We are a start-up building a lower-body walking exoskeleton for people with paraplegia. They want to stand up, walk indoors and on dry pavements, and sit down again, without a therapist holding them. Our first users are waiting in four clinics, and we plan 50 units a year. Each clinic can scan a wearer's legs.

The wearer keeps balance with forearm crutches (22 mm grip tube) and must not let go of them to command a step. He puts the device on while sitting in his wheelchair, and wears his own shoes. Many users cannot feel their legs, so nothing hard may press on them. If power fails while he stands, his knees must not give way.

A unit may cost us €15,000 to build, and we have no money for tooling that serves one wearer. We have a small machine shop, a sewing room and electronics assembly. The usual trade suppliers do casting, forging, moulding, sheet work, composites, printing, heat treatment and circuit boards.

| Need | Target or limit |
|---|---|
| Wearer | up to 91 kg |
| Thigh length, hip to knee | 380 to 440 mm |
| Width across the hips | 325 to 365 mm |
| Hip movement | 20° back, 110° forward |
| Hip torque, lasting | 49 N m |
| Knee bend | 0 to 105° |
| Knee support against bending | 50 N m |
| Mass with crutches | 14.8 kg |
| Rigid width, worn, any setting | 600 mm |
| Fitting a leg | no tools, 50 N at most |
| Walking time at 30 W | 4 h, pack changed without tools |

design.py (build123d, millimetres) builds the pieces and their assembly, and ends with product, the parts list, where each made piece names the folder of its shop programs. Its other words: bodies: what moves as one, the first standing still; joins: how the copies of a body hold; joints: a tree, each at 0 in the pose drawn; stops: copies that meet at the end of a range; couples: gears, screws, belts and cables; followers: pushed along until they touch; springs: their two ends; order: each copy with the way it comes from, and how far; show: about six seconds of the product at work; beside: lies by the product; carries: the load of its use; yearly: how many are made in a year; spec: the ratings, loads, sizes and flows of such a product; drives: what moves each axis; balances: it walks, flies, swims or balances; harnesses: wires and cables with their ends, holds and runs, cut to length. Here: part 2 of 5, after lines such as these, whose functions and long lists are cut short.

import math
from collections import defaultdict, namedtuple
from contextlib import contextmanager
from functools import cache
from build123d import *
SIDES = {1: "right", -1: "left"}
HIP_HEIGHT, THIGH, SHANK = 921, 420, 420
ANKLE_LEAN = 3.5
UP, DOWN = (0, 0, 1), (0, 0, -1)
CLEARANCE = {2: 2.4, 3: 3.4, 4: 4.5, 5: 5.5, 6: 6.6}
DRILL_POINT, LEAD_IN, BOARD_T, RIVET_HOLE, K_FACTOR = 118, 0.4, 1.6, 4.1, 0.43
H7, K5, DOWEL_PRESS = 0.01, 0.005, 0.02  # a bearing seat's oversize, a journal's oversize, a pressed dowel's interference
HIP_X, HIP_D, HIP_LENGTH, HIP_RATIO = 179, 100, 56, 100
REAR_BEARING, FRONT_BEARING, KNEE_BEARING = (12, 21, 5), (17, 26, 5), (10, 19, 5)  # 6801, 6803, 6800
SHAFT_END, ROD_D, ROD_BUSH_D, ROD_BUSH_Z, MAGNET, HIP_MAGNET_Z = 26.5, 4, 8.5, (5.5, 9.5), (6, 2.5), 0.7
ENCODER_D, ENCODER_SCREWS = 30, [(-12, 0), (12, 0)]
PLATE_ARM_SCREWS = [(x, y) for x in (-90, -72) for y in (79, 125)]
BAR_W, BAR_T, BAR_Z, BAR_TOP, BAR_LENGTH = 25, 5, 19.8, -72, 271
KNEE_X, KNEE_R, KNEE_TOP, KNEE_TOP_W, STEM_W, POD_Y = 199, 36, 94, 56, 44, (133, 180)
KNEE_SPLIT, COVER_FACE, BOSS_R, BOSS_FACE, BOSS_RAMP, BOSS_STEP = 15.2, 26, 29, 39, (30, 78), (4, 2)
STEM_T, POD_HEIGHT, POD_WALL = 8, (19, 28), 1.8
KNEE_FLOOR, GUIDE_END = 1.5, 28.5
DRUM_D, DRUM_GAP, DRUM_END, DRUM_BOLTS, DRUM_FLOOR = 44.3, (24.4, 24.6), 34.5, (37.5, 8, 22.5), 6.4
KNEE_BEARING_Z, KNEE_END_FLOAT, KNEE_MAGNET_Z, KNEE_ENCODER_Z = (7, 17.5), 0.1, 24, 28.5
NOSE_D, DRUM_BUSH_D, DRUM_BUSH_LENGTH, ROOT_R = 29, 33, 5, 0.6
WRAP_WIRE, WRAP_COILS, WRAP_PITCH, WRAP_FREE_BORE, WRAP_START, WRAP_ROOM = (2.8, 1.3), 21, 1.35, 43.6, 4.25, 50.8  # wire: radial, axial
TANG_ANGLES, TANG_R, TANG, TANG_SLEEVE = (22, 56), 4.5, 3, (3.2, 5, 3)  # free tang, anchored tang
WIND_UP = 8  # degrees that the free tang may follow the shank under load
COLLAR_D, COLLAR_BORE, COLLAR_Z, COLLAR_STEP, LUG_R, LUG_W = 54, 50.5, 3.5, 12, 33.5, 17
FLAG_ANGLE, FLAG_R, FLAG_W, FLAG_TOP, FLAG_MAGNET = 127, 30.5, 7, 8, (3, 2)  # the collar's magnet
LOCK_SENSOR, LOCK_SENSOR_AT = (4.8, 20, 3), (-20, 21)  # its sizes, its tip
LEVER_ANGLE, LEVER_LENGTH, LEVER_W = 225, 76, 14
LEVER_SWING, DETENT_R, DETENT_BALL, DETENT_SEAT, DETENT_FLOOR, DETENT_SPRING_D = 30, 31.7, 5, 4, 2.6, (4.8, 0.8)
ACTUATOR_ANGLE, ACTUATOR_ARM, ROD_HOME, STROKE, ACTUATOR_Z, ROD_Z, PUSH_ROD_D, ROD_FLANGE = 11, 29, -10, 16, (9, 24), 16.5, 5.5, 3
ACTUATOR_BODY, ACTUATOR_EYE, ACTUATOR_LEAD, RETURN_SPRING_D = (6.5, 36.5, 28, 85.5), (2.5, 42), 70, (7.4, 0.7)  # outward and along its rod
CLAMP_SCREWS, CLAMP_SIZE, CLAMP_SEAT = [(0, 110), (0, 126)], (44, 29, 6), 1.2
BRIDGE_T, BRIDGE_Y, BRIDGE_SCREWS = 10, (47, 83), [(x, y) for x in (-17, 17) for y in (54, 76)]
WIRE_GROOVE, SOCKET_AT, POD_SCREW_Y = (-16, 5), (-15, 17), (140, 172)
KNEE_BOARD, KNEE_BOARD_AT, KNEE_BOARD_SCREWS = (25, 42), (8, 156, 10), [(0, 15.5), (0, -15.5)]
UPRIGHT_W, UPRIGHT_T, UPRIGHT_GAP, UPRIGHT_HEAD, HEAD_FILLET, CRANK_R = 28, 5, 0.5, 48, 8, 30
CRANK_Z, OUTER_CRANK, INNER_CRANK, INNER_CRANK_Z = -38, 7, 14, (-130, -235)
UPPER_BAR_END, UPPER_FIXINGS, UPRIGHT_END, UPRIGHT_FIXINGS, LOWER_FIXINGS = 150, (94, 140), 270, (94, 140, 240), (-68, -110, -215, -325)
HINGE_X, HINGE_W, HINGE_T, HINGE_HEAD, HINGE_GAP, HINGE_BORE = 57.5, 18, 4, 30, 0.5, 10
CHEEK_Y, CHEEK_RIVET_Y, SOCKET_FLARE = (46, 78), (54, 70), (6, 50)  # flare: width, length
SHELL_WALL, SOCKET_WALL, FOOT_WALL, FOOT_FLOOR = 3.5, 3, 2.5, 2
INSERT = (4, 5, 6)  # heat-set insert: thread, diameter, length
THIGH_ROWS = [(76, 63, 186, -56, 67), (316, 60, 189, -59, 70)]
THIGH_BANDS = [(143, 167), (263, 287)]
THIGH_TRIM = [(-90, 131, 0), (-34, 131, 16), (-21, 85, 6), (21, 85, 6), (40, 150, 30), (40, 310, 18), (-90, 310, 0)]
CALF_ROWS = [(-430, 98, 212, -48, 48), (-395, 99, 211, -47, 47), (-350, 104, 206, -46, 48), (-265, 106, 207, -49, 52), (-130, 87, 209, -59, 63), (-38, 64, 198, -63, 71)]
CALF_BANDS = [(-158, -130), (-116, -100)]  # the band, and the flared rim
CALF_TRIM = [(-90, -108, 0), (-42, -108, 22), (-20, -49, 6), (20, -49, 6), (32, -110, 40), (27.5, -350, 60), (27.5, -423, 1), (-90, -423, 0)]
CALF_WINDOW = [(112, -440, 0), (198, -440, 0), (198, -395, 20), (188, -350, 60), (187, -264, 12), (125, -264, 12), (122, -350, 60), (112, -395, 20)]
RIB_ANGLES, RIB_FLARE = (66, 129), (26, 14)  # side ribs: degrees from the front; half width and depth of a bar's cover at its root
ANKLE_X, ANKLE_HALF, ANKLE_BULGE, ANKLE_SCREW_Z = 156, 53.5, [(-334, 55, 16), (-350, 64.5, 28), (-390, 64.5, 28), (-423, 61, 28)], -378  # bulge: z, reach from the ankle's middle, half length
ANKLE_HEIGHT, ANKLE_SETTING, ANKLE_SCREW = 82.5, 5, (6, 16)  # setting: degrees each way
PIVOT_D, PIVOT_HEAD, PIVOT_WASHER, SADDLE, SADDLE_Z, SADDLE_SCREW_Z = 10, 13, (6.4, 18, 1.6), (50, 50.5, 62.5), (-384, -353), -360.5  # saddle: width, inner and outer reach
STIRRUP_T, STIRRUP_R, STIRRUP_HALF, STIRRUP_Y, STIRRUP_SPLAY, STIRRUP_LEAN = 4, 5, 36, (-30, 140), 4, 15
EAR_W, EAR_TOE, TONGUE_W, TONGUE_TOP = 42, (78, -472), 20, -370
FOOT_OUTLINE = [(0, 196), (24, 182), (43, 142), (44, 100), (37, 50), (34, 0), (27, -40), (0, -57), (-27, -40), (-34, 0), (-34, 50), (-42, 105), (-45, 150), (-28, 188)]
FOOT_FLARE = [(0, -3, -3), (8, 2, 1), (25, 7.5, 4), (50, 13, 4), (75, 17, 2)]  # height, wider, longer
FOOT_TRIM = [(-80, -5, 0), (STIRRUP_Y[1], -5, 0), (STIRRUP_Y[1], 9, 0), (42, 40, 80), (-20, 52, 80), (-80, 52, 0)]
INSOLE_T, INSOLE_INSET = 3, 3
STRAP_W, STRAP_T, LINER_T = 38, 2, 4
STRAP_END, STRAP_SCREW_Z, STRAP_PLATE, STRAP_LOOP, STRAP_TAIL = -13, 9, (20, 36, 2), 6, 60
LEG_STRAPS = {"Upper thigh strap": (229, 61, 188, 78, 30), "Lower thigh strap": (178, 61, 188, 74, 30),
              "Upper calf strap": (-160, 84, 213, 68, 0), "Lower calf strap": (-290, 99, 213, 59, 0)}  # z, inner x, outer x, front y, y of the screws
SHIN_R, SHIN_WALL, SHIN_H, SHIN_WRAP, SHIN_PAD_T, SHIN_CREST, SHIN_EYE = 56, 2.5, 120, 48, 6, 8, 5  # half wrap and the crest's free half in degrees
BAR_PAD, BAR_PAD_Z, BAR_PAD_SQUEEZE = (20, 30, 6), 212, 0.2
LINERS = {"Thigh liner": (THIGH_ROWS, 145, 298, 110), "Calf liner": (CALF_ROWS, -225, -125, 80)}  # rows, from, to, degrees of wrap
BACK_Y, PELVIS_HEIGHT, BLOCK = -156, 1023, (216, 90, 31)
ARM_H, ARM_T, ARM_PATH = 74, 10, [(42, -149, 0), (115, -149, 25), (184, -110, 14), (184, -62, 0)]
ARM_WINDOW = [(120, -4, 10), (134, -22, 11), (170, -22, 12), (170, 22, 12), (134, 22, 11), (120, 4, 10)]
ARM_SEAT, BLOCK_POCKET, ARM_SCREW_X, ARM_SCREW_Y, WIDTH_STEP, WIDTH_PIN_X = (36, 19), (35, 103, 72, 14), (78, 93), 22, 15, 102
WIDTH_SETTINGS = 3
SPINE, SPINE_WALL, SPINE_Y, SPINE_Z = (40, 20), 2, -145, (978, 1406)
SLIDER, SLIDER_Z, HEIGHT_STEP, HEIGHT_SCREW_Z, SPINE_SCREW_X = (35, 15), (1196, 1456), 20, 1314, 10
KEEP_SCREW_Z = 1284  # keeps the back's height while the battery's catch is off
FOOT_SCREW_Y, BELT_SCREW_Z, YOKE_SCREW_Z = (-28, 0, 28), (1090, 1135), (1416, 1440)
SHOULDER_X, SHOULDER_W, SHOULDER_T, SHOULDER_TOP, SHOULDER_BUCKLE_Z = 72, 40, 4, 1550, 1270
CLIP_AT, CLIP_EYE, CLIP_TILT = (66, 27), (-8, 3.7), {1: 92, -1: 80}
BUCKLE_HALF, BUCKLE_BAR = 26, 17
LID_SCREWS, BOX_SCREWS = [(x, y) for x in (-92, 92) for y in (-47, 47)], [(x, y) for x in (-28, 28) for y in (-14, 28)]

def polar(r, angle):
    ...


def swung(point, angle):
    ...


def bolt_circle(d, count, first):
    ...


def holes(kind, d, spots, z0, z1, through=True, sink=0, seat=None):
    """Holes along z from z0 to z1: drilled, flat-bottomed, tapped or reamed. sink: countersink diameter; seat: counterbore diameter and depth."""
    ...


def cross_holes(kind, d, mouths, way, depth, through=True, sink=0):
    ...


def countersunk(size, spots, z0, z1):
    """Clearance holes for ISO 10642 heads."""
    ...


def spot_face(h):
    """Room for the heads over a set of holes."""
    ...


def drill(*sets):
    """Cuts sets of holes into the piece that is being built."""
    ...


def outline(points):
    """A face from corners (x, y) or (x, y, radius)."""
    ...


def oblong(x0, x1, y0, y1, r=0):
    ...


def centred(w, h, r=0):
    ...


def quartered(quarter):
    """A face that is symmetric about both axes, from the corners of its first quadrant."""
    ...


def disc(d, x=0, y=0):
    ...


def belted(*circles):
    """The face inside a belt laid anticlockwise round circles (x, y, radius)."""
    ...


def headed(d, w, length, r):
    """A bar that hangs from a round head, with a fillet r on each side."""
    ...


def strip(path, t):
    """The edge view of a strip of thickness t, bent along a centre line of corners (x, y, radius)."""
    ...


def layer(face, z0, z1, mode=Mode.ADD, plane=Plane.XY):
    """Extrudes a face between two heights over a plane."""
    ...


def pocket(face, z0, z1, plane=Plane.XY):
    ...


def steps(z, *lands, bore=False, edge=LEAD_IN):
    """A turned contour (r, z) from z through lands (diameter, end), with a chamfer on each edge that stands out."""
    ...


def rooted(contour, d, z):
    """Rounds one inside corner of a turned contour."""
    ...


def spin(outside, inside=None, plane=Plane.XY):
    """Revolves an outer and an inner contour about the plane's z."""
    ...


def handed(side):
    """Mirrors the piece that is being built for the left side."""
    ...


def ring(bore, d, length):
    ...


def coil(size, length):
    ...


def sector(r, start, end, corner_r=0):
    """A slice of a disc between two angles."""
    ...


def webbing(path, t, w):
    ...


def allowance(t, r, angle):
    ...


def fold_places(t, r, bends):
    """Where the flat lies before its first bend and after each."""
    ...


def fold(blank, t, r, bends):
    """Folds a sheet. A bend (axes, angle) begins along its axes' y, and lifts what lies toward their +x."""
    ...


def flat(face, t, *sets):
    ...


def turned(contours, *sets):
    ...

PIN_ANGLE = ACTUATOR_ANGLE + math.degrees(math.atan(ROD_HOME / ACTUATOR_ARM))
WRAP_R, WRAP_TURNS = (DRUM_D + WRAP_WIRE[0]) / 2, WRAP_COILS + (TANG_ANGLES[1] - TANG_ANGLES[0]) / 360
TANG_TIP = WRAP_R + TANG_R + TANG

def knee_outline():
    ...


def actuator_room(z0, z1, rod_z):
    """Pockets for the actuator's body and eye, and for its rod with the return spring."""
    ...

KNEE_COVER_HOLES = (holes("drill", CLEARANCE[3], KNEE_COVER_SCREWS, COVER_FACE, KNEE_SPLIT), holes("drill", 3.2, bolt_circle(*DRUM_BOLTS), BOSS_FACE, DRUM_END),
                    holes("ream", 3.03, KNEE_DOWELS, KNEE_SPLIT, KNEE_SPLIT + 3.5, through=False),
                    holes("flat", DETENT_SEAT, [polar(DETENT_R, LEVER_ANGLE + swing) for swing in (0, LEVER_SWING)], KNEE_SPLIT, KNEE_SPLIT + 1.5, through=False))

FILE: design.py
def make_knee_cover(side=1):
    """Carries the thigh drum, anchors the wrap spring in a slot, and has the two seats of the lever's detent."""
    slot, end = TANG_SLEEVE[1] / 2 + 0.1, TANG_TIP + 2.8
    with BuildPart() as p:
        for less, lower in ((0, BOSS_STEP[1]), (BOSS_STEP[0], 0)):
            layer(belted((0, 0, BOSS_R - less), (0, BOSS_RAMP[1] - 14, 12 - less)), KNEE_SPLIT, BOSS_FACE - lower)
        pocket(outline([(BOSS_RAMP[0], BOSS_FACE), (BOSS_RAMP[1], COVER_FACE), (BOSS_RAMP[1], BOSS_FACE)]), -KNEE_R, KNEE_R, Plane.YZ)
        layer(knee_outline(), KNEE_SPLIT, COVER_FACE)
        pocket(disc(WRAP_ROOM), KNEE_SPLIT, DRUM_END - 0.8)
        pocket(disc(DRUM_D + 0.06), KNEE_SPLIT, DRUM_END)
        pocket(Rot(0, 0, TANG_ANGLES[1]) * outline([(15, -2), (25, -2), (TANG_TIP - TANG - 0.5, TANG_R - slot), (end, TANG_R - slot, slot - 0.05), (end, TANG_R + slot, slot - 0.05), (15, TANG_R + slot)]), KNEE_SPLIT, DRUM_END - 0.8)
        pocket(Rot(0, 0, TANG_ANGLES[1]) * oblong(TANG_TIP - TANG - 3, end, TANG_R - slot, TANG_R + slot, slot - 0.05), KNEE_SPLIT, DRUM_END + 0.7)
        actuator_room(KNEE_SPLIT, ACTUATOR_Z[1] + 0.1, (KNEE_SPLIT, ROD_Z + 4))
        pocket(oblong(-3.5, 3.5, -2, 31.5, 3.2), KNEE_SPLIT, DRUM_END + 3.2)
        pocket(oblong(-9, 3.5, 20, 41, 3.2), KNEE_SPLIT, DRUM_END + 0.3)
        pocket(oblong(-11, -2, 30, 61, 3.2), KNEE_SPLIT, ACTUATOR_Z[1] + 5)
        pocket(oblong(WIRE_GROOVE[0] - 2.5, 0, 50, 72, 3.2), KNEE_SPLIT, ACTUATOR_Z[1] + 0.1)
        drill(*KNEE_COVER_HOLES)
        handed(side)
    return p.part


DRUM_BUSH_Z = DRUM_GAP[0] - DRUM_BUSH_LENGTH
SHANK_DRUM = (steps(-UPRIGHT_GAP, (DRUM_D, DRUM_GAP[0]), edge=0.3),
              rooted(steps(-UPRIGHT_GAP, (KNEE_BEARING[0], DRUM_FLOOR), (NOSE_D + 2, DRUM_BUSH_Z), (DRUM_BUSH_D, DRUM_GAP[0]), bore=True), NOSE_D + 2, DRUM_FLOOR))
SHANK_DRUM_HOLES = (holes("tap", 3, bolt_circle(*DRUM_BOLTS), -UPRIGHT_GAP, 5.5, through=False),)


def make_shank_drum():
    return turned(SHANK_DRUM, *SHANK_DRUM_HOLES)


DRUM_BUSH = (steps(0, (DRUM_BUSH_D + 0.05, DRUM_BUSH_LENGTH - 0.2)), steps(0, (NOSE_D + 0.09, DRUM_BUSH_LENGTH - 0.2), bore=True))


def make_drum_bush():
    """Takes the spring's side pull, 2.1 kN at 50 N m, off the ball bearings; pressed in, it closes to 0.04 of play."""
    return turned(DRUM_BUSH)


ENCODER_ROOM = ENCODER_D + 1.4
KNEE_SEAT = KNEE_BEARING[1] + H7
THIGH_DRUM = (rooted(steps(KNEE_BEARING_Z[0], (NOSE_D, DRUM_GAP[1]), (DRUM_D, DRUM_END), edge=0.3), NOSE_D, DRUM_GAP[1]),
              rooted(steps(KNEE_BEARING_Z[0], (KNEE_SEAT, KNEE_BEARING_Z[0] + KNEE_BEARING[2]), (16.5, KNEE_BEARING_Z[1] - KNEE_END_FLOAT), (KNEE_SEAT, KNEE_ENCODER_Z),
                           (ENCODER_ROOM, DRUM_END), bore=True, edge=0.3), ENCODER_ROOM, KNEE_ENCODER_Z))
THIGH_DRUM_HOLES = (holes("tap", 3, bolt_circle(*DRUM_BOLTS), DRUM_END, DRUM_GAP[1]), holes("tap", 2, ENCODER_SCREWS, KNEE_ENCODER_Z, KNEE_ENCODER_Z - 4.2, through=False))


def make_thigh_drum():
    return turned(THIGH_DRUM, *THIGH_DRUM_HOLES)


KNEE_SHAFT_END = KNEE_BEARING_Z[1] + KNEE_BEARING[2]
KNEE_SHAFT = (steps(-UPRIGHT_GAP - UPRIGHT_T + 0.5, (KNEE_BEARING[0] + 0.03, DRUM_FLOOR), (12.5, KNEE_BEARING_Z[0]), (KNEE_BEARING[0] + K5, KNEE_SHAFT_END), edge=0.2), None)
KNEE_SHAFT_HOLES = (holes("tap", 5, [(0, 0)], KNEE_SHAFT_END, KNEE_SHAFT_END - 9.5, through=False),)


def make_knee_shaft():
    return turned(KNEE_SHAFT, *KNEE_SHAFT_HOLES)


SPACER_Z = KNEE_BEARING_Z[0] + KNEE_BEARING[2]
BEARING_SPACER = (steps(SPACER_Z, (12.5, KNEE_BEARING_Z[1]), edge=0.2), steps(SPACER_Z, (KNEE_BEARING[0] + 0.1, KNEE_BEARING_Z[1]), bore=True, edge=0))


def make_bearing_spacer():
    """The inner rings are clamped on it; the outer rings slide in their seats, so that no assembly force goes through the balls."""
    return turned(BEARING_SPACER)


MAGNET_SCREW = (steps(-8, (5, 0), (12.5, 3)), steps(-8, (0, KNEE_MAGNET_Z - KNEE_SHAFT_END), (MAGNET[0] + 0.05, 3), bore=True, edge=0))
MAGNET_SCREW_HOLES = (holes("drill", 1.5, bolt_circle(9.2, 2, 0), 3, 0),)
THREAD_RELIEF = (3.9, -1.6, 0)


def relieved_screw(contours, *sets, relief=THREAD_RELIEF):
    d, z0, z1 = relief
    with BuildPart() as p:
        spin(*contours)
        revolve(Plane.XZ * oblong(d / 2, d, z0, z1), Axis.Z, mode=Mode.SUBTRACT)
        drill(*sets)
    return p.part


def make_magnet_screw():
    """Keeps the shaft in its bearings and carries the encoder's magnet; turned by a pin spanner."""
    return relieved_screw(MAGNET_SCREW, *MAGNET_SCREW_HOLES)


def make_wrap_spring(side=1):
    """Flat wire that grips both drums, 0.7 tight and greased: bending the knee winds it tighter, stretching lets it slip at 0.31 N m.
    Its 14.9 turns on the shank drum hold 86 N m at the 0.06 of polished, greased steel, and 61 N m with a bore 0.2 too large; the thigh end is anchored.
    50 N m pull the wire with 580 MPa. It is drawn as fitted: actuator or lever lift it 0.13 clear of the drums' diameter."""
    (x, y), edge = (v / 2 for v in WRAP_WIRE), 0.1
    section = quartered([(x, y - edge, 0), (x - edge, y, 0)])  # its edges are broken, so that they do not scrape the drums
    with BuildPart() as p:
        coils = Wire([Pos(0, 0, k * WRAP_PITCH / 2) * Rot(0, 0, 180 * k) * Edge.make_helix(WRAP_PITCH, WRAP_PITCH * min(0.5, WRAP_TURNS - k / 2), WRAP_R) for k in range(math.ceil(2 * WRAP_TURNS))])
        sweep(Plane(coils @ 0, (1, 0, 0), coils % 0) * section, coils, is_frenet=True)
        for at, way, out in ((coils @ 0, -(coils % 0), Vector(1, 0)), (coils @ 1, coils % 1, Vector(polar(1, 360 * WRAP_TURNS)))):
            heel = at + (way + out) * TANG_R
            sweep(p.faces().sort_by(lambda face: (face.center() - at).length)[0], Wire([Edge.make_tangent_arc(at, way, heel), Edge.make_line(heel, heel + out * TANG)]))
        handed(side)
    return p.part


COLLAR_HOLES = (holes("flat", FLAG_MAGNET[0] + 0.1, [polar(FLAG_R, FLAG_ANGLE)], FLAG_TOP, FLAG_TOP - FLAG_MAGNET[1], through=False),)


def make_release_collar(side=1):
    """Turns in the housing and opens the spring by its free tang, pushed by the actuator's pin on its lug or by the lever on its nose.
    Full release takes 0.38 N m, 13 N at the pin. At 50 N m the wire's stretch draws the tang 3 to 5 degrees after the shank:
    the slot's pushing wall stands 8 degrees off that way, so that the load cannot open the spring. Its flag carries the lock sensor's magnet."""
    top, half, end = KNEE_SPLIT - 0.1, WRAP_WIRE[0] / 2, TANG_TIP + 1
    back, wall = half + 0.1 - TANG_R, -half - 0.3 - TANG_R
    slot = [(15, 2.5), (25, 2.5), (26.6, back + 0.6), (28, back), (end, back + 0.4, 1.55), (*swung((end, wall), -WIND_UP), 1.55), swung((15, wall), -WIND_UP)]
    with BuildPart() as p:
        layer(disc(COLLAR_D), COLLAR_Z, top)
        layer(Rot(0, 0, PIN_ANGLE) * (disc(2 * LUG_R) & outline([(20, -3), (26.5, -3), (27.1, 1.55, 2.1), (LUG_R, 1.55), (LUG_R, LUG_W), (21.1, LUG_W, 2.5), (15, 21)])), COLLAR_Z, top)
        layer(Rot(0, 0, FLAG_ANGLE + 90) * (disc(2 * LUG_R) & headed(COLLAR_D, FLAG_W, KNEE_R, 1.8)), COLLAR_Z, FLAG_TOP)
        layer(Rot(0, 0, LEVER_ANGLE) * (disc(2 * LUG_R - 6) & outline([(20, 3), (26.8, 3), (26.4, LEVER_W / 2 + 0.3, 1.6), (LUG_R, LEVER_W / 2 + 0.3), (LUG_R, 11), (24.8, 11, 2.5), (20, 16)])), COLLAR_Z, top)
        pocket(sector(KNEE_R, PIN_ANGLE - 60, PIN_ANGLE + 70), COLLAR_STEP, top)
        pocket(disc(COLLAR_BORE), COLLAR_Z, top)
        pocket(Rot(0, 0, TANG_ANGLES[0]) * outline(slot), COLLAR_Z, top)
        drill(*COLLAR_HOLES)
        handed(side)
    return p.part


LEVER_HOLES = (holes("flat", DETENT_BALL + 0.1, [polar(DETENT_R, LEVER_ANGLE)], KNEE_SPLIT - 0.1, DETENT_FLOOR, through=False),)
BALL_Z = KNEE_SPLIT - math.sqrt(DETENT_BALL ** 2 - DETENT_SEAT ** 2) / 2
DETENT_SPRING = BALL_Z - math.sqrt(DETENT_BALL ** 2 - (DETENT_SPRING_D[0] - 2 * DETENT_SPRING_D[1]) ** 2) / 2 - DETENT_FLOOR
RETURN_SPRING = ACTUATOR_BODY[2] - ROD_HOME - ROD_FLANGE


def make_release_lever(side=1):
    """Frees the knee by hand. It rides on the shank drum and stands still in walking; a ball detent holds it at both ends with 20 N at the knob.
    While it holds the knee free, the lock sensor says so: the controller beeps, and neither stands up nor steps."""
    z0, z1, half, lever = KNEE_FLOOR + 0.05, KNEE_SPLIT - 0.1, LEVER_W / 2, Rot(0, 0, LEVER_ANGLE)
    with BuildPart() as p:
        layer(lever * outline([(26.6, -half, 2), (40, -half, 30), (LEVER_LENGTH, -4), (LEVER_LENGTH, 4), (40, half, 30), (26.6, half, 2)]), z0, z1)
        layer(lever * oblong(LEVER_LENGTH - 9, LEVER_LENGTH + 5, -6, 6, 5), z0, z1 + 6)
        for start, under in ((KNEE_R + 1, 7), (KNEE_R + 6, 11)):
            pocket(lever * oblong(start, 2 * LEVER_LENGTH, -9, 9), z0, under)
        pocket(disc(COLLAR_D + 1), COLLAR_Z - 0.05, z1)
        layer(lever * Rot(0, 0, 90) * headed(COLLAR_D - 0.4, LEVER_W, DETENT_R, 2.1), z0, COLLAR_Z - 0.05)
        pocket(disc(DRUM_D + 0.15), z0, z1)
        drill(*LEVER_HOLES)
        handed(side)
    return p.part


def make_detent_spring():
    return coil(DETENT_SPRING_D, DETENT_SPRING)


def make_detent_ball():
    with BuildPart() as p:
        Sphere(DETENT_BALL / 2)
    return p.part


def make_return_spring():
    """Drives the dead actuator home, so that the knee locks when the power fails. Should it break, the wrap spring's 11 N still do so."""
    return coil(RETURN_SPRING_D, RETURN_SPRING)


def make_lock_sensor():
    """Hall switch over the collar's magnet. It conducts only while the collar leaves the spring shut, so a broken wire reads as a free knee."""
    w, length, t = LOCK_SENSOR
    return flat(oblong(-w / 2, w / 2, 0, length, 1), t)


def make_flag_magnet():
    return turned((steps(0, FLAG_MAGNET, edge=0.15), None))


def make_release_actuator(side=1):
    (x0, x1, y0, y1), (x, y) = ACTUATOR_BODY, ACTUATOR_EYE
    with BuildPart() as p:
        layer(oblong(x0, x1, y0, y1, 2.2), *ACTUATOR_Z)
        layer(oblong(x - 3.5, x0 + 5, y - 3.5, y + 3.5, 3), ACTUATOR_Z[0], ACTUATOR_Z[0] + 4)
        pocket(disc(3.2, x, y), *ACTUATOR_Z)
        pocket(disc(PUSH_ROD_D + 0.1, ACTUATOR_ARM, ROD_Z), -y0 - 10 - STROKE, -y0, Plane.XZ)
        handed(side)
    return p.part


def make_actuator_rod():
    return turned((steps(ROD_FLANGE, (PUSH_ROD_D, ROD_FLANGE + RETURN_SPRING + 10), edge=0), None), PUSH_ROD_HOLES)


PUSH_ROD_HOLES = holes("tap", 3, [(0, 0)], ROD_FLANGE, ROD_FLANGE + 7, through=False)
ROD_END = (steps(-2.5, (RETURN_SPRING_D[0], ROD_FLANGE), edge=1.2)[:2] + steps(0, (RETURN_SPRING_D[0], ROD_FLANGE), (3, ROD_FLANGE + 6), edge=0.3)[2:], None)
ROD_END_HOLES = cross_holes("ream", 3 - DOWEL_PRESS / 2, [(RETURN_SPRING_D[0] / 2, 0, 0)], (-1, 0, 0), RETURN_SPRING_D[0])
ROD_END_RELIEF = (2.3, ROD_FLANGE, ROD_FLANGE + 1.8)


def make_rod_end():
    """Seats the return spring and carries the pin that pushes the collar."""
    return relieved_screw(ROD_END, ROD_END_HOLES, relief=ROD_END_RELIEF)


def make_knee_pod(side=1):
    """Covers the knee board and carries the socket; its tongue covers the wire groove."""
    (y0, y1), (low, high), half, (x, w) = POD_Y, POD_HEIGHT, STEM_W / 2, WIRE_GROOVE
    with BuildPart() as p:
        layer(outline([(y0 + 0.2, 0), (y1 + 1, 0), (y1 + 1, high, 3), (y0 + 0.2, low, 2)]), -half - POD_WALL, half + POD_WALL, plane=Plane.YZ)
        fillet(p.faces().sort_by(Axis.X)[0].edges() + p.faces().sort_by(Axis.X)[-1].edges(), 1)
        pocket(outline([(y0, 0), (y1 + 2, 0), (y1 + 2, STEM_T), (y1 - 1.5, STEM_T), (y1 - 1.5, high - 2.3), (y0 + 2, low - 1.5), (y0 + 2, KNEE_SPLIT), (y0, KNEE_SPLIT)]), -half, half, Plane.YZ)
        layer(oblong(x - w / 2 - 1.5, x + w / 2 + 1.5, KNEE_TOP + 0.3, y0 + 2), KNEE_SPLIT, low)
        drill(cross_holes("drill", 9.2, [(SOCKET_AT[0], y1 + 1, SOCKET_AT[1])], (0, -1, 0), 3),
              cross_holes("drill", CLEARANCE[3], [(STEM_W, y, STEM_T / 2) for y in POD_SCREW_Y], (-1, 0, 0), 2 * STEM_W))
        handed(side)
    return p.part


def make_knee_socket():
    """Push-pull socket of size 0B, for a 9 mm panel hole."""
    return turned((steps(-13, (8, -7), (9, 0), (11, 1.5), edge=0.2), steps(-13, (0, -8), (7, 1.5), bore=True, edge=0)))


def make_knee_plug():
    return turned((steps(-9.5, (6.95, 0), (9.5, 8), (8.8, 9), (9.5, 20), (6, 34)), None))


def make_plug_boot():
    return turned((steps(20, (9, 25), (7.6, 26), (8.4, 28), (7.2, 29), (7.9, 31), (6.8, 32), (7.4, 34), edge=0.2), steps(20, (5.9, 34), bore=True, edge=0)))


KNEE_BOARD_HOLES = holes("drill", 2.2, KNEE_BOARD_SCREWS, BOARD_T, 0)


def make_knee_board():
    return flat(centred(*KNEE_BOARD, 1), BOARD_T, KNEE_BOARD_HOLES)


THIGH_CLAMP_HOLES = (holes("tap", 5, CLAMP_SCREWS, CLAMP_SIZE[2], 0),)


def make_thigh_clamp():
    return flat(Pos(0, (CLAMP_SCREWS[0][1] + CLAMP_SCREWS[1][1]) / 2) * centred(*CLAMP_SIZE[:2], 3), CLAMP_SIZE[2], *THIGH_CLAMP_HOLES)


BRIDGE_HOLES = (holes("drill", CLEARANCE[4], BRIDGE_SCREWS, BRIDGE_T, 0),)


def make_bar_bridge():
    """Spans the thigh bar, between knee housing and brace."""
    with BuildPart() as p:
        layer(oblong(-STEM_W / 2, STEM_W / 2, *BRIDGE_Y, 4), 0, BRIDGE_T)
        pocket(oblong(-BAR_W / 2 - 0.5, BAR_W / 2 + 0.5, *BRIDGE_Y), 4, BRIDGE_T)
        drill(*BRIDGE_HOLES)
    return p.part


# ======== Braces ========
THIGH_UPRIGHT_X, SHANK_UPRIGHT_X, LOWER_HINGE_X = KNEE_X - BRIDGE_T - UPRIGHT_T, KNEE_X - UPRIGHT_GAP - UPRIGHT_T, HINGE_X + HINGE_T + HINGE_GAP
THIGH_STRAPS, CALF_STRAPS = list(LEG_STRAPS)[:2], list(LEG_STRAPS)[2:]


def strap_screws(names):
    return [LEG_STRAPS[name][0] + s * STRAP_SCREW_Z for name in names for s in SIDES]


THIGH_UPRIGHT_HOLES = (countersunk(4, BRIDGE_SCREWS, 0, UPRIGHT_T), holes("tap", 5, [(0, y) for y in UPRIGHT_FIXINGS], 0, UPRIGHT_T))


def make_thigh_upright():
    foot, half, (y0, y1) = STEM_W / 2 + 2, UPRIGHT_W / 2, BRIDGE_Y
    edge = [(foot, y0, 5), (foot, y1 - 1, 4), (half, y1 + 1, 5), (half, UPRIGHT_END, 5)]
    return flat(outline(edge + [(-x, y, r) for x, y, r in edge[::-1]]), UPRIGHT_T, *THIGH_UPRIGHT_HOLES)


def bar_path(way):
    """Centre line (z, x) of the outer (1) or inner (-1) bar from knee to ankle, cranked to follow the calf."""
    top, foot = (SHANK_UPRIGHT_X if way > 0 else LOWER_HINGE_X) + UPRIGHT_T / 2, ANKLE_X + way * (ANKLE_HALF - UPRIGHT_T / 2)
    if way > 0:
        cranks = [(CRANK_Z - (foot - top) / math.tan(math.radians(OUTER_CRANK)), foot)]
    else:
        cranks = [(INNER_CRANK_Z[0], top + (CRANK_Z - INNER_CRANK_Z[0]) * math.tan(math.radians(INNER_CRANK))), (INNER_CRANK_Z[1], foot)]
    return [(0, top, 0), (CRANK_Z, top, CRANK_R), *((*at, CRANK_R) for at in cranks), (-SHANK, foot, 0)]


def on_bar(way, z):
    """The point of a lower bar's outer face at height z, and the normal that points away from the leg, in the brace's axes."""
    a, b = next((Vector(p[1], 0, p[0]), Vector(q[1], 0, q[0])) for p, q in zip(bar_path(way), bar_path(way)[1:]) if q[0] < z)
    normal = (b - a).normalized().cross(Vector(0, way, 0))
    return a + (b - a) * ((z - a.Z) / (b.Z - a.Z)) + normal * (UPRIGHT_T / 2), normal


def bar_holes(way):
    """A lower bar's threads for shell, straps and saddle, and the seat of the ankle's pivot, in the bar's axes."""
    local = Plane.YZ.to_local_coords
    threads = [cross_holes("tap", 5, [local(at)], local(-normal), UPRIGHT_T) for z in LOWER_FIXINGS for at, normal in [on_bar(way, z)]]
    threads += [cross_holes("tap", 4, [(0, z, on_bar(way, z)[0].X + way / 2)], (0, 0, -way), UPRIGHT_T + 1) for z in strap_screws(CALF_STRAPS)]
    inner, outer = (ANKLE_X + way * reach for reach in (ANKLE_HALF - UPRIGHT_T, ANKLE_HALF))
    return *threads, holes("tap", 5, [(0, SADDLE_SCREW_Z)], outer, inner), holes("ream", PIVOT_D, [(0, -SHANK)], inner, outer, sink=PIVOT_HEAD)


def ankle_head():
    return disc(UPRIGHT_W, 0, -SHANK)


def knee_head(d):
    return headed(d, UPRIGHT_W, -CRANK_Z - 6, HEAD_FILLET)


def horned_head():
    """The outer bar's head; the horn on top meets the second buffer."""
    half = UPRIGHT_W / 2
    face = (knee_head(UPRIGHT_HEAD) + (oblong(-half, half, 0, KNEE_R + 1) & disc(2 * KNEE_R))).face()
    return face.fillet_2d(2.5, [face.vertices().sort_by_distance((x, UPRIGHT_HEAD / 2 - 3))[0] for x in (-half, half)])

def lower_bar(way, head, sets):
    path = bar_path(way)
    with BuildPart() as p:
        layer(strip(path, UPRIGHT_T), -UPRIGHT_W / 2, UPRIGHT_W / 2, plane=Plane.YZ)
        for face, (_, x, _) in ((head, path[0]), (ankle_head(), path[-1])):
            layer(face, x - UPRIGHT_T / 2, x + UPRIGHT_T / 2)
        drill(*sets)
    return p.part


SHANK_UPRIGHT_HOLES = (countersunk(3, bolt_circle(*DRUM_BOLTS), SHANK_UPRIGHT_X, SHANK_UPRIGHT_X + UPRIGHT_T),
                       holes("ream", KNEE_BEARING[0] + 0.1, [(0, 0)], SHANK_UPRIGHT_X, SHANK_UPRIGHT_X + UPRIGHT_T), *bar_holes(1))


def make_shank_upright():
    return lower_bar(1, horned_head(), SHANK_UPRIGHT_HOLES)


UPPER_HINGE_HOLES = (holes("ream", HINGE_BORE, [(0, 0)], 0, HINGE_T), holes("drill", RIVET_HOLE, [(0, y) for y in (*CHEEK_RIVET_Y, *UPPER_FIXINGS)], 0, HINGE_T))
CHEEK_HOLES = (holes("drill", RIVET_HOLE, [(0, y) for y in CHEEK_RIVET_Y], 0, HINGE_T),)


def make_upper_hinge_bar():
    with BuildPart() as p:
        layer(oblong(-HINGE_W / 2, HINGE_W / 2, 0, UPPER_BAR_END, 3), 0, HINGE_T)
        layer(disc(HINGE_HEAD), 0, HINGE_T)
        drill(*UPPER_HINGE_HOLES)
    return p.part


def make_hinge_cheek():
    """Stiffens the upper hinge bar where it leaves the cuff."""
    return flat(oblong(-HINGE_W / 2, HINGE_W / 2, *CHEEK_Y, 3), HINGE_T, *CHEEK_HOLES)


LOWER_HINGE_HOLES = (holes("tap", 5, [(0, 0)], LOWER_HINGE_X, LOWER_HINGE_X + UPRIGHT_T), *bar_holes(-1))


def make_lower_hinge_bar():
    return lower_bar(-1, knee_head(HINGE_HEAD), LOWER_HINGE_HOLES)


HINGE_BUSH = (steps(-1.5, (16, -0.35), (HINGE_BORE - 0.05, HINGE_T + HINGE_GAP), edge=0.3), steps(-1.5, (5.1, HINGE_T + HINGE_GAP), bore=True, edge=0))


def make_hinge_bush():
    """The screw draws it tight on the lower bar; the upper bar turns on it with 0.35 of end play."""
    return turned(HINGE_BUSH)


def make_hinge_washer():
    return ring(HINGE_BORE + 0.3, HINGE_HEAD - 2, HINGE_GAP)


def row_at(rows, z):
    """A row's sizes at height z, on smooth curves through the rows."""
    k = max(i for i in range(len(rows) - 1) if i == 0 or rows[i][0] <= z)
    h = rows[k + 1][0] - rows[k][0]
    t = (z - rows[k][0]) / h

    def slope(i, c):
        a, b = rows[max(i - 1, 0)], rows[min(i + 1, len(rows) - 1)]
        return h * (b[c] - a[c]) / (b[0] - a[0])
    return [(1 + 2 * t) * (1 - t) ** 2 * rows[k][c] + t * (1 - t) ** 2 * slope(k, c) + t * t * (3 - 2 * t) * rows[k + 1][c] + t * t * (t - 1) * slope(k + 1, c) for c in range(1, len(rows[0]))]


def ridge(at, start, end, blend):
    """1 between start and end, falling smoothly to 0 over the blend."""
    t = min(max(min(at - start, end - at) / blend + 0.5, 0), 1)
    return t * t * (3 - 2 * t)


def limb(rows, step, count, swell):
    """A lofted limb; swell(angle from the front, z) raises or lowers its surface."""
    sections, levels = [], round((rows[-1][0] - rows[0][0]) / step)
    for k in range(levels + 1):
        z = rows[0][0] + (rows[-1][0] - rows[0][0]) * k / levels
        x0, x1, y0, y1 = row_at(rows, z)
        points = []
        for angle in (360 * i / count for i in range(count)):
            (forward, outward), more = polar(1, angle), swell(angle, z)
            points.append(Vector((x0 + x1) / 2 + ((x1 - x0) / 2 + more) * outward, (y0 + y1) / 2 + ((y1 - y0) / 2 + more) * forward, z))
        sections.append(Wire([Edge.make_spline(points, periodic=True, parameters=list(range(count + 1)))]))
    return Solid.make_loft(sections)


def shell(rows, bands):
    """A brace's outside, with raised bands across it and a rib down each side."""
    add(limb(rows, 6, 60, lambda angle, z: 3 * max(ridge(min(angle, 360 - angle), *RIB_ANGLES, 11), *(ridge(z, *band, 12) for band in bands))))


def hollow(rows, trim):
    """Trims a brace to its side view, and makes room for the leg."""
    layer(outline(trim), 0, HIP_X + HIP_LENGTH, Mode.INTERSECT, Plane.YZ)
    add(limb(rows, 20, 24, lambda angle, z: -SHELL_WALL), mode=Mode.SUBTRACT)


def bar_cover(path, way):
    """The ridge over a bar that runs along a centre line (z, x) in the wall."""
    (root, deep), top, half = RIB_FLARE, UPRIGHT_T / 2 + SOCKET_WALL, UPRIGHT_W / 2 + SOCKET_WALL
    section = outline([(way * (top - deep), -root), (way * top, -half, 6), (way * top, half, 6), (way * (top - deep), root)])
    loft([Pos(x, 0, z) * section for z, x, _ in path], ruled=True)


def bar_channel(path, way):
    """The bar's bed, open toward the leg."""
    floor = [(x + way * UPRIGHT_T / 2 / math.cos(math.atan(slope)), z) for (z, x, _), slope in zip(path, steepest(path))]
    pocket(outline(floor + [(x - way * 20, z) for x, z in floor[::-1]]), -UPRIGHT_W / 2 - 0.2, UPRIGHT_W / 2 + 0.2, Plane.XZ)


def steepest(path):
    """The larger of the slopes that meet at each corner of a centre line."""
    slopes = [0, *(abs((b[1] - a[1]) / (b[0] - a[0])) for a, b in zip(path, path[1:])), 0]
    return [max(pair) for pair in zip(slopes, slopes[1:])]


def strap_holes(name, way):
    z, inner, outer, _, y = LEG_STRAPS[name]
    return cross_holes("drill", CLEARANCE[4], [(outer if way > 0 else inner, y, at) for at in strap_screws([name])], (-way, 0, 0), 16)


def strap_pads(names, deep):
    """A flat seat for each strap's end, with a ramp above and below."""
    half = STRAP_W / 2 + 0.5
    for name in names:
        z, *faces, _, y = LEG_STRAPS[name]
        for face, way in zip(faces, (-1, 1)):
            layer(outline([(face, z - half), (face, z + half), (face - deep * way, z + half + 5), (face - deep * way, z - half - 5)]), -y - STRAP_PLATE[0] / 2, -y - STRAP_END, plane=Plane.XZ)
            pocket(oblong(*sorted((face, face + 5 * way)), z - half, z + half), -y - RIB_FLARE[0], 0.3 - y - STRAP_END, Plane.XZ)


BAR_PAD_X = HIP_X + BAR_Z + BAR_PAD_SQUEEZE - BAR_PAD[2]
HINGE_SOCKET = Plane((HINGE_X + HINGE_T / 2, 0, 0), (1, 0, 0), UP)
HINGE_RIVETS = cross_holes("drill", RIVET_HOLE, [(HINGE_X + HINGE_T + SOCKET_WALL, 0, z) for z in UPPER_FIXINGS], (-1, 0, 0), HINGE_T + 2 * SOCKET_WALL)
THIGH_SHELL_HOLES = cross_holes("drill", CLEARANCE[5], [(THIGH_UPRIGHT_X + UPRIGHT_T + SOCKET_WALL, 0, z) for z in UPRIGHT_FIXINGS], (-1, 0, 0), SOCKET_WALL + 1)
CALF_SHELL_HOLES = [cross_holes("drill", CLEARANCE[5], [at + normal * SOCKET_WALL], -normal, SOCKET_WALL + 1) for way in SIDES for z in LOWER_FIXINGS for at, normal in [on_bar(way, z)]]
ANKLE_SCREW_REACH = ANKLE_HALF + ANKLE_SCREW[0] / 2 + 0.1
ANKLE_SCREW_HOLES = cross_holes("drill", ANKLE_SCREW[0] + 0.6, [(ANKLE_X + way * ANKLE_SCREW_REACH, -2 * ANKLE_BULGE[-1][2], ANKLE_SCREW_Z) for way in SIDES], (0, 1, 0), 4 * ANKLE_BULGE[-1][2])


@cache
def make_thigh_shell(side=1):
    """A cuff on the two bars; the outer bar is screwed to it from outside, so that no head stands toward the leg.
    The straps are screwed to inserts ahead of the thigh bar and the knee pod, where a key reaches them."""
    if side < 0:
        return mirror(make_thigh_shell(1), Plane.YZ)
    path = lambda more: [(z, THIGH_UPRIGHT_X + UPRIGHT_T / 2, 0) for z in (BRIDGE_Y[1] - 3, UPRIGHT_END + more)]
    with BuildPart() as p:
        shell(THIGH_ROWS, THIGH_BANDS)
        bar_cover(path(4), 1)
        strap_pads(THIGH_STRAPS, 13)
        layer(Pos(0, BAR_PAD_Z) * centred(BAR_PAD[0] + 2, BAR_PAD[1] + 2, 4), THIGH_UPRIGHT_X + UPRIGHT_T + 1, BAR_PAD_X, plane=Plane.YZ)
        hollow(THIGH_ROWS, THIGH_TRIM)
        bar_channel(path(0.3), 1)
        pocket(outline([(-22, BRIDGE_Y[1]), (22, BRIDGE_Y[1]), (0, BRIDGE_Y[1] + 16)]), THIGH_UPRIGHT_X - 10, THIGH_UPRIGHT_X + UPRIGHT_T, Plane.YZ)
        layer(centred(HINGE_T + 2 * SOCKET_WALL, HINGE_W + 10, 3), BRIDGE_Y[1] - 3, UPPER_BAR_END + 4, plane=HINGE_SOCKET)
        loft([HINGE_SOCKET.offset(BRIDGE_Y[1] - 3 + SOCKET_FLARE[1] * t) * oblong(-HINGE_T / 2 - SOCKET_WALL + 0.5 - SOCKET_FLARE[0] * (1 - t) ** 2, 0, -HINGE_W / 2 - 4, HINGE_W / 2 + 4, 2) for t in (0, 0.5, 1)])
        pocket(Pos(-0.15, 0) * centred(HINGE_T + 0.3, HINGE_W + 0.4), 0, UPPER_BAR_END + 0.3, HINGE_SOCKET)
        drill(THIGH_SHELL_HOLES, HINGE_RIVETS, spot_face(HINGE_RIVETS), spot_face(HINGE_RIVETS._replace(at=[(HINGE_X - SOCKET_WALL, 0, z) for z in UPPER_FIXINGS], way=(1, 0, 0))))
        for name in THIGH_STRAPS:
            drill(*(strap_holes(name, way)._replace(d=INSERT[1]) for way in SIDES))
    return p.part


@cache
def make_calf_shell(side=1):
    """A cuff that clothes the two lower bars and the stirrup's ears; they, not the nylon, carry the wearer."""
    if side < 0:
        return mirror(make_calf_shell(1), Plane.YZ)
    with BuildPart() as p:
        shell(CALF_ROWS, CALF_BANDS)
        for way in SIDES:
            bar_cover(bar_path(way)[1:], way)
            loft([Pos(ANKLE_X, 0, z) * oblong(*sorted((way * 36, way * reach)), -half, half, 3) for z, reach, half in ANKLE_BULGE], ruled=True)
        strap_pads(CALF_STRAPS, 9)
        hollow(CALF_ROWS, CALF_TRIM)
        pocket(outline(CALF_WINDOW), 0, 90, Plane.XZ)
        for way in SIDES:
            bar_channel(bar_path(way), way)
        reach, half = ANKLE_HALF + STIRRUP_T + 0.5, SADDLE[0] / 2 + 0.3
        pocket(oblong(-half, half, CALF_ROWS[0][0], SADDLE_Z[0]), ANKLE_X - reach, ANKLE_X + reach, Plane.YZ)
        pocket(oblong(-half, half, SADDLE_Z[0] - 0.5, SADDLE_Z[1] + 0.5), ANKLE_X - SADDLE[2] - 0.2, ANKLE_X + SADDLE[2] + 0.2, Plane.YZ)
        pocket(disc(PIVOT_WASHER[1] + 2, 0, -SHANK), 0, 2 * ANKLE_X, Plane.YZ)
        drill(*CALF_SHELL_HOLES, *map(spot_face, CALF_SHELL_HOLES), *[strap_holes(name, way) for name in CALF_STRAPS for way in SIDES])
        drill(ANKLE_SCREW_HOLES)
    return p.part


def sole_place(side):
    """The sole in the brace's axes, with the ankle in the middle of its setting."""
    return Pos(side * ANKLE_X, 0, -SHANK) * Rot(ANKLE_LEAN, 0, 0) * Pos(0, 0, -ANKLE_HEIGHT)


def stirrup_bends():
    """The right wall leans out and opens toward the toes; a skew bend stands its ear upright."""
    (cos_lean, sin_lean), (cos_splay, sin_splay) = polar(1, STIRRUP_LEAN), polar(1, STIRRUP_SPLAY)
    first, second = 90 - STIRRUP_LEAN, math.degrees(math.acos(cos_lean * cos_splay))
    wall = (ANKLE_HALF - STIRRUP_HALF - STIRRUP_R) / (sin_lean * cos_splay)
    foot = Pos(STIRRUP_HALF, 0) * Rot(0, 0, -STIRRUP_SPLAY)
    return [(foot, first), (foot * Pos(allowance(STIRRUP_T, STIRRUP_R, first) + wall, 0) * Rot(0, 0, math.degrees(math.atan2(sin_splay, sin_lean * cos_splay))), second)]


def on_ear(y, z):
    """A point of the brace's side view, on the outer face of the stirrup's right ear."""
    return (sole_place(1).inverse() * Pos(ANKLE_X + ANKLE_HALF + STIRRUP_T, y, z)).position


def stirrup_blank():
    """The right half, laid flat."""
    bends, (heel, toe), half, tongue, neck = stirrup_bends(), STIRRUP_Y, EAR_W / 2, TONGUE_W / 2, SADDLE_Z[0] - 3
    wall = lambda up, along, r=0: (*tuple((bends[0][0] * Pos(up, along)).position)[:2], r)
    ear = lambda y, z, r: (*tuple((fold_places(STIRRUP_T, STIRRUP_R, bends)[-1].inverse() * Pos(on_ear(y, z))).position)[:2], r)
    return outline([(0, wall(0, heel)[1]), wall(0, heel), wall(45, heel, 30), ear(-half, -SHANK, 30), ear(-tongue, neck, 20), ear(-tongue, TONGUE_TOP, 2.5), ear(tongue, TONGUE_TOP, 2.5), ear(tongue, neck, 20),
                    ear(half + 1.5, -SHANK - 10, 30), ear(*EAR_TOE, 60), wall(20, toe, 8), wall(0, toe), (0, wall(0, toe)[1])])


STIRRUP_HOLES = cross_holes("ream", PIVOT_D + 0.1, [on_ear(0, -SHANK)], (-1, 0, 0), STIRRUP_T), cross_holes("ream", PIVOT_D + 0.1, [(-ANKLE_HALF - STIRRUP_T, 0, ANKLE_HEIGHT)], (1, 0, 0), STIRRUP_T)


def make_stirrup():
    """Runs under the foot from heel to ball and up to both bars, inside the shoe; each ear turns on a pivot and ends in a tongue between two set screws.
    The wearer's weight on the ball, 107 N m, gives 1.3 kN on each pivot and screw, and 70 MPa where the wall turns into the ear (85 in the floor, 115 under the screw; it yields at 193)."""
    with BuildPart() as p:
        fold(stirrup_blank(), STIRRUP_T, STIRRUP_R, stirrup_bends())
        mirror(about=Plane.YZ)
        drill(*STIRRUP_HOLES)
    return p.part


SADDLE_HOLES = (countersunk(5, [(0, SADDLE_SCREW_Z)], SADDLE[2], ANKLE_HALF),
                *[cross_holes("tap", ANKLE_SCREW[0], [(s * SADDLE[0] / 2, ANKLE_SCREW_Z, ANKLE_SCREW_REACH)], (-s, 0, 0), (SADDLE[0] - UPRIGHT_W) / 2) for s in SIDES])


def make_ankle_saddle():
    """Straddles a bar and the stirrup's tongue. Its two screws set the ankle's angle to the wearer and his shoe, and its cheeks pass their force to the bar's edges."""
    (w, inner, outer), (low, high), half = SADDLE, SADDLE_Z, UPRIGHT_W / 2 + 0.1
    with BuildPart() as p:
        layer(oblong(-w / 2, w / 2, low, high, 2), inner, outer)
        pocket(oblong(-half, half, low, high), inner, ANKLE_HALF)
        pocket(oblong(-half, half, low - 5, TONGUE_TOP + 2.5, 3.2), inner, ANKLE_HALF + ANKLE_SCREW[0] + 0.3)
        drill(*SADDLE_HOLES)
    return p.part


PIVOT_LENGTH, PIVOT_SEAT = UPRIGHT_T + STIRRUP_T - 0.4, PIVOT_D + 0.03
ANKLE_PIVOT = ([(PIVOT_HEAD / 2, -0.2), (PIVOT_HEAD / 2, 0), (PIVOT_SEAT / 2, (PIVOT_HEAD - PIVOT_SEAT) / 2), *steps(0, (PIVOT_SEAT, PIVOT_LENGTH), edge=0.3)[2:]], None)
ANKLE_PIVOT_HOLES = (holes("tap", 6, [(0, 0)], PIVOT_LENGTH, -0.2),)


def make_ankle_pivot():
    """A sleeve nut that its screw draws tight into the bar from the leg's side; it ends short of the ear's face, so that the screw clamps the ear once the angle is set."""
    return turned(ANKLE_PIVOT, *ANKLE_PIVOT_HOLES)


def foot_line(wider, longer, z=0):
    points = []
    for k, (x, y) in enumerate(FOOT_OUTLINE):
        run = (Vector(FOOT_OUTLINE[(k + 1) % len(FOOT_OUTLINE)]) - Vector(FOOT_OUTLINE[k - 1])).normalized()
        points.append(Vector(x - run.Y * wider, y + run.X * longer, z))
    return Wire([Edge.make_spline(points, periodic=True, parameters=list(range(len(points) + 1)))])


def foot_body(inset, floor):
    heights = (floor + (FOOT_FLARE[-1][0] - floor) * (k / 10) ** 1.5 for k in range(11))
    return Solid.make_loft([foot_line(*(more - inset for more in row_at(FOOT_FLARE, z)), z) for z in heights])


def make_foot_shell(side=1):
    """Foot bed and heel cup, bonded into the stirrup and worn inside an ordinary shoe. It ends with the stirrup at the ball, so that none of it bends."""
    with BuildPart() as p:
        add(foot_body(0, 0))
        layer(outline(FOOT_TRIM), -80, 80, Mode.INTERSECT, Plane.YZ)
        add(foot_body(FOOT_WALL, STIRRUP_T + FOOT_FLOOR), mode=Mode.SUBTRACT)
        pocket(oblong(-80, 80, STIRRUP_Y[0] - 0.5, STIRRUP_Y[1]), 0, STIRRUP_T)
        handed(side)
    return p.part


def sole_face():
    return Face(foot_line(-INSOLE_INSET, -INSOLE_INSET))


def make_insole():
    """Covers foot bed and toe pad; it is turned over for the left foot."""
    return flat(sole_face(), INSOLE_T)


def make_toe_pad():
    """Foam that carries the foot bed's level on under the toes, and bends with the shoe as the foot rolls off."""
    return flat((sole_face() & oblong(-80, 80, STIRRUP_Y[1] + 0.5, 2 * STIRRUP_Y[1])).face(), STIRRUP_T + FOOT_FLOOR)


def liner_size(name):
    """Middle radius, height and wrap of a foam liner, and its place against the back of its shell."""
    rows, z0, z1, wrap = LINERS[name]
    low, middle, high = (Vector((r[0] + r[1]) / 2, r[2] + SHELL_WALL, z) for z in (z0, (z0 + z1) / 2, z1) for r in [row_at(rows, z)])
    x0, x1 = row_at(rows, (z0 + z1) / 2)[:2]
    axis = (high - low).normalized()
    return (x1 - x0) / 2 - SHELL_WALL - LINER_T / 2, z1 - z0, wrap, middle, axis


def liner_path(name):
    r, _, wrap, _, _ = liner_size(name)
    apex = LINER_T / 2 + r - r / math.cos(math.radians(wrap / 2))
    x, y = polar(r * math.tan(math.radians(wrap / 2)) + 5, wrap / 2)
    return [(-x, apex + y, 0), (0, apex, r), (x, apex + y, 0)]


def buckle_loop(y):
    """Two corners that lead webbing round a buckle's bar and back."""
    return [(BUCKLE_BAR - STRAP_LOOP / 2, y + off, STRAP_LOOP / 2) for off in (0, STRAP_LOOP)]


def leg_strap_path(name):
    """Half a strap, from its plate at the side of the shell, round the buckle's bar in front, to the tail that tightens it."""
    _, inner, outer, front, y = LEG_STRAPS[name]
    half = (outer - inner + STRAP_T) / 2
    r = min(half - BUCKLE_HALF - 2, front - y - STRAP_PLATE[0] / 2)
    run = (r + STRAP_LOOP) * math.tan(math.radians(25))
    bend = Vector(half - r + run, front + STRAP_LOOP)
    tail = bend + Vector(polar(run + 5, -50))
    return [(half, y + STRAP_END, 0), (half, front, r), *buckle_loop(front), (bend.X, bend.Y, r + STRAP_LOOP), (tail.X, tail.Y, 0)]


def leg_strap(name):
    path = leg_strap_path(name)
    with BuildPart() as p:
        layer(strip(path, STRAP_T), -STRAP_W / 2, STRAP_W / 2)
        drill(cross_holes("drill", CLEARANCE[4], [(path[0][0] + STRAP_T, LEG_STRAPS[name][-1], s * STRAP_SCREW_Z) for s in SIDES], (-1, 0, 0), 2 * STRAP_T))
    return p.part


STRAP_PLATE_HOLES = (holes("drill", CLEARANCE[4], [(0, s * STRAP_SCREW_Z) for s in SIDES], STRAP_PLATE[2], 0),)


def make_strap_plate():
    """Clamps a strap's end over its whole width, with two screws that go into the bar or the inserts beneath."""
    return flat(centred(*STRAP_PLATE[:2], 5), STRAP_PLATE[2], *STRAP_PLATE_HOLES)


def make_bar_pad():
    """Lies pressed between cuff and thigh bar, so that the thigh's side loads pass without a knock; the bar slides on it as its length is set."""
    return flat(centred(*BAR_PAD[:2], 3), BAR_PAD[2])


SHIN_FRONT = SHIN_R + SHIN_WALL + 1.5  # from the shin's axis to the webbing in the buckle


def make_shin_shell():
    """Hangs on a calf strap by two eyes, behind the buckle, and spreads their push over two pads."""
    outer, eye = SHIN_R + SHIN_WALL, (BUCKLE_HALF + 0.5, BUCKLE_HALF + 0.5 + SHIN_EYE)
    with BuildPart() as p:
        layer(sector(outer, 90 - SHIN_WRAP - 2, 90 + SHIN_WRAP + 2), -SHIN_H / 2, SHIN_H / 2)
        layer(centred(2 * polar(outer, SHIN_WRAP + 1)[1], SHIN_H, 5), -outer - 1, 0, Mode.INTERSECT, Plane.XZ)
        for s in SIDES:
            across = sorted(s * x for x in eye)
            layer(oblong(*across, 0, SHIN_FRONT + STRAP_T / 2 + SHIN_WALL), -STRAP_W / 2 - 4, STRAP_W / 2 + 4)
            pocket(oblong(*across, SHIN_FRONT - STRAP_T / 2 - 0.3, SHIN_FRONT + STRAP_T / 2), -STRAP_W / 2 - 0.5, STRAP_W / 2 + 0.5)
        pocket(disc(2 * SHIN_R), -SHIN_H, SHIN_H)
    return p.part


SHIN_PAD_R, SHIN_PAD_ANGLE = SHIN_R - SHIN_PAD_T / 2, (SHIN_WRAP - SHIN_CREST) / 2
SHIN_PAD_PATH = [(*swung((-1, SHIN_PAD_R), -SHIN_CREST), 0), (*polar(SHIN_PAD_R / polar(1, SHIN_PAD_ANGLE)[0], 90 - SHIN_CREST - SHIN_PAD_ANGLE), SHIN_PAD_R), (*swung((1, SHIN_PAD_R), -SHIN_WRAP), 0)]


def make_shin_pad():
    """One on each flank of the shin, whose crest stays free: the 190 N that hold the knee at 50 N m press with 24 kPa."""
    return webbing(SHIN_PAD_PATH, SHIN_PAD_T, SHIN_H)


def make_upper_thigh_strap():
    return leg_strap("Upper thigh strap")


def make_lower_thigh_strap():
    return leg_strap("Lower thigh strap")


def make_upper_calf_strap():
    return leg_strap("Upper calf strap")


def make_lower_calf_strap():
    return leg_strap("Lower calf strap")


def make_thigh_liner():
    return webbing(liner_path("Thigh liner"), LINER_T, liner_size("Thigh liner")[1])


def make_calf_liner():
    return webbing(liner_path("Calf liner"), LINER_T, liner_size("Calf liner")[1])


def make_buckle(w, padded=False):
    """A side-release buckle for webbing w wide, which runs along x through a ladder lock at each end, or at one if the other is sewn to a padded strap."""
    middle, bar = STRAP_LOOP / 2, STRAP_LOOP - STRAP_T
    with BuildPart() as p:
        layer(centred(2 * BUCKLE_HALF, w + 8, 5), -middle - 4.5, 4.5 - middle + 2 * padded, plane=Plane.XZ)
        chamfer(p.edges().filter_by(Plane.XZ), 1)
        for s in SIDES:
            if padded and s < 0:
                pocket(oblong(-BUCKLE_HALF, -BUCKLE_BAR, -SHOULDER_T / 2, SHOULDER_T / 2), -w / 2 - 0.5, w / 2 + 0.5)
            else:
                window = oblong(*sorted((s * (BUCKLE_BAR - bar - 0.5), s * BUCKLE_HALF)), -STRAP_LOOP, 2 * STRAP_LOOP)
                pocket(window - disc(bar, s * BUCKLE_BAR, middle) - disc(bar, s * (BUCKLE_HALF - 3), middle), -w / 2 - 0.5, w / 2 + 0.5)
            pocket(disc(18, 0, s * (w / 2 + 7)), -2 * STRAP_LOOP, STRAP_LOOP, Plane.XZ)
    return p.part


# ======== Back frame ========
SPINE_FRONT, SPINE_REAR = SPINE_Y + SPINE[1] / 2, SPINE_Y - SPINE[1] / 2
SPINE_SEAT = BACK_Y + BLOCK[2] - SPINE_FRONT
PELVIC_BLOCK_HOLES = (holes("drill", CLEARANCE[6], [(s * x, y) for s in SIDES for x in ARM_SCREW_X for y in (-ARM_SCREW_Y, ARM_SCREW_Y)], BLOCK_POCKET[3], ARM_SEAT[1]),
                      countersunk(6, [(0, y) for y in FOOT_SCREW_Y], 0, SPINE_SEAT),
                      holes("tap", 4, BOX_SCREWS, BLOCK[2], BLOCK[2] - 10.5, through=False),
                      cross_holes("tap", 5, [(s * WIDTH_PIN_X, BLOCK[1] / 2, ARM_SEAT[1] + ARM_T / 2) for s in SIDES], (0, -1, 0), (BLOCK[1] - ARM_H) / 2))


def make_pelvic_block():
    """Joins spine and arms; pocketed from the front."""
    w, h, t = BLOCK
    x0, x1, high, deep = BLOCK_POCKET
    with BuildPart() as p:
        layer(centred(w, h, 2), 0, t)
        pocket(centred(SPINE[0] + 0.3, h), SPINE_SEAT, t)
        for turn in (Rot(0, 0, 0), Rot(0, 0, 180)):
            pocket(turn * oblong(ARM_SEAT[0], w, -ARM_H / 2 - 0.1, ARM_H / 2 + 0.1, 5.5), ARM_SEAT[1], t)
            pocket(turn * oblong(x0, x1, -high / 2, high / 2, 5.5), 0, deep)
        drill(*PELVIC_BLOCK_HOLES)
    return p.part


ARM_RUN = (Vector(ARM_PATH[2][:2]) - Vector(ARM_PATH[1][:2])).normalized()
ARM_NORMAL = ARM_RUN.cross(Vector(UP))
CLIP_SEAT = Vector(ARM_PATH[1][:2]) + ARM_RUN * CLIP_AT[0] + ARM_NORMAL * (ARM_T / 2)
PELVIC_ARM_HOLES = (cross_holes("tap", 3, [CLIP_SEAT + Vector(0, 0, s * CLIP_AT[1]) for s in SIDES], -ARM_NORMAL, ARM_T),
                    cross_holes("tap", 6, [(ARM_SCREW_X[1] - k * WIDTH_STEP, ARM_PATH[0][1] - ARM_T / 2, z) for k in range(WIDTH_SETTINGS + 1) for z in (-ARM_SCREW_Y, ARM_SCREW_Y)], (0, 1, 0), ARM_T),
                    cross_holes("tap", 6, [(HIP_X + ARM_T, x, y + HIP_HEIGHT - PELVIS_HEIGHT) for x, y in PLATE_ARM_SCREWS], (-1, 0, 0), ARM_T),
                    *[holes("drill", 4, [(WIDTH_PIN_X - k * WIDTH_STEP, ARM_PATH[0][1]) for k in range(WIDTH_SETTINGS)], s * ARM_H / 2, s * (ARM_H / 2 - 6), through=False) for s in SIDES])


def make_pelvic_arm():
    """The same piece on both sides; its rows of holes set the hip plates 342, 372 or 402 apart."""
    with BuildPart() as p:
        layer(strip(ARM_PATH, ARM_T), -ARM_H / 2, ARM_H / 2)
        pocket(outline(ARM_WINDOW), 100, -BACK_Y, Plane.XZ)
        drill(*PELVIC_ARM_HOLES)
    return p.part


WIDTH_PIN = (steps(-13, (3.8, -7.5), (5, 0), (10, 9)), steps(-13, (0, 6), (5, 9), bore=True, edge=0))


def make_width_pin():
    return relieved_screw(WIDTH_PIN)


def paired(heights, y):
    return [(s * SPINE_SCREW_X, y, z) for z in heights for s in SIDES]


SPINE_TUBE_HOLES = (cross_holes("drill", CLEARANCE[6], [(0, SPINE[1] / 2, PELVIS_HEIGHT + y - SPINE_Z[0]) for y in FOOT_SCREW_Y], (0, -1, 0), SPINE_WALL),
                    cross_holes("drill", CLEARANCE[4], paired([z - SPINE_Z[0] for z in BELT_SCREW_Z], SPINE[1] / 2), (0, -1, 0), SPINE_WALL),
                    cross_holes("drill", CLEARANCE[4], paired([HEIGHT_SCREW_Z - SPINE_Z[0]], -SPINE[1] / 2), (0, 1, 0), SPINE_WALL),
                    cross_holes("drill", CLEARANCE[3], [(0, -SPINE[1] / 2, KEEP_SCREW_Z - SPINE_Z[0])], (0, 1, 0), SPINE_WALL, sink=6.72))


def make_spine_tube():
    with BuildPart() as p:
        layer(centred(*SPINE, SPINE_WALL), 0, SPINE_Z[1] - SPINE_Z[0])
        pocket(centred(SPINE[0] - 2 * SPINE_WALL, SPINE[1] - 2 * SPINE_WALL), 0, SPINE_Z[1] - SPINE_Z[0])
        drill(*SPINE_TUBE_HOLES)
    return p.part


SPINE_FOOT_Z = PELVIS_HEIGHT + FOOT_SCREW_Y[0] - 10
SPINE_FOOT_LENGTH = BELT_SCREW_Z[-1] + 10 - SPINE_FOOT_Z
SPINE_FOOT_HOLES = (cross_holes("tap", 6, [(0, SLIDER[1] / 2, PELVIS_HEIGHT + y - SPINE_FOOT_Z) for y in FOOT_SCREW_Y], (0, -1, 0), SLIDER[1]),
                    cross_holes("tap", 4, paired([z - SPINE_FOOT_Z for z in BELT_SCREW_Z], SLIDER[1] / 2), (0, -1, 0), 8, through=False))
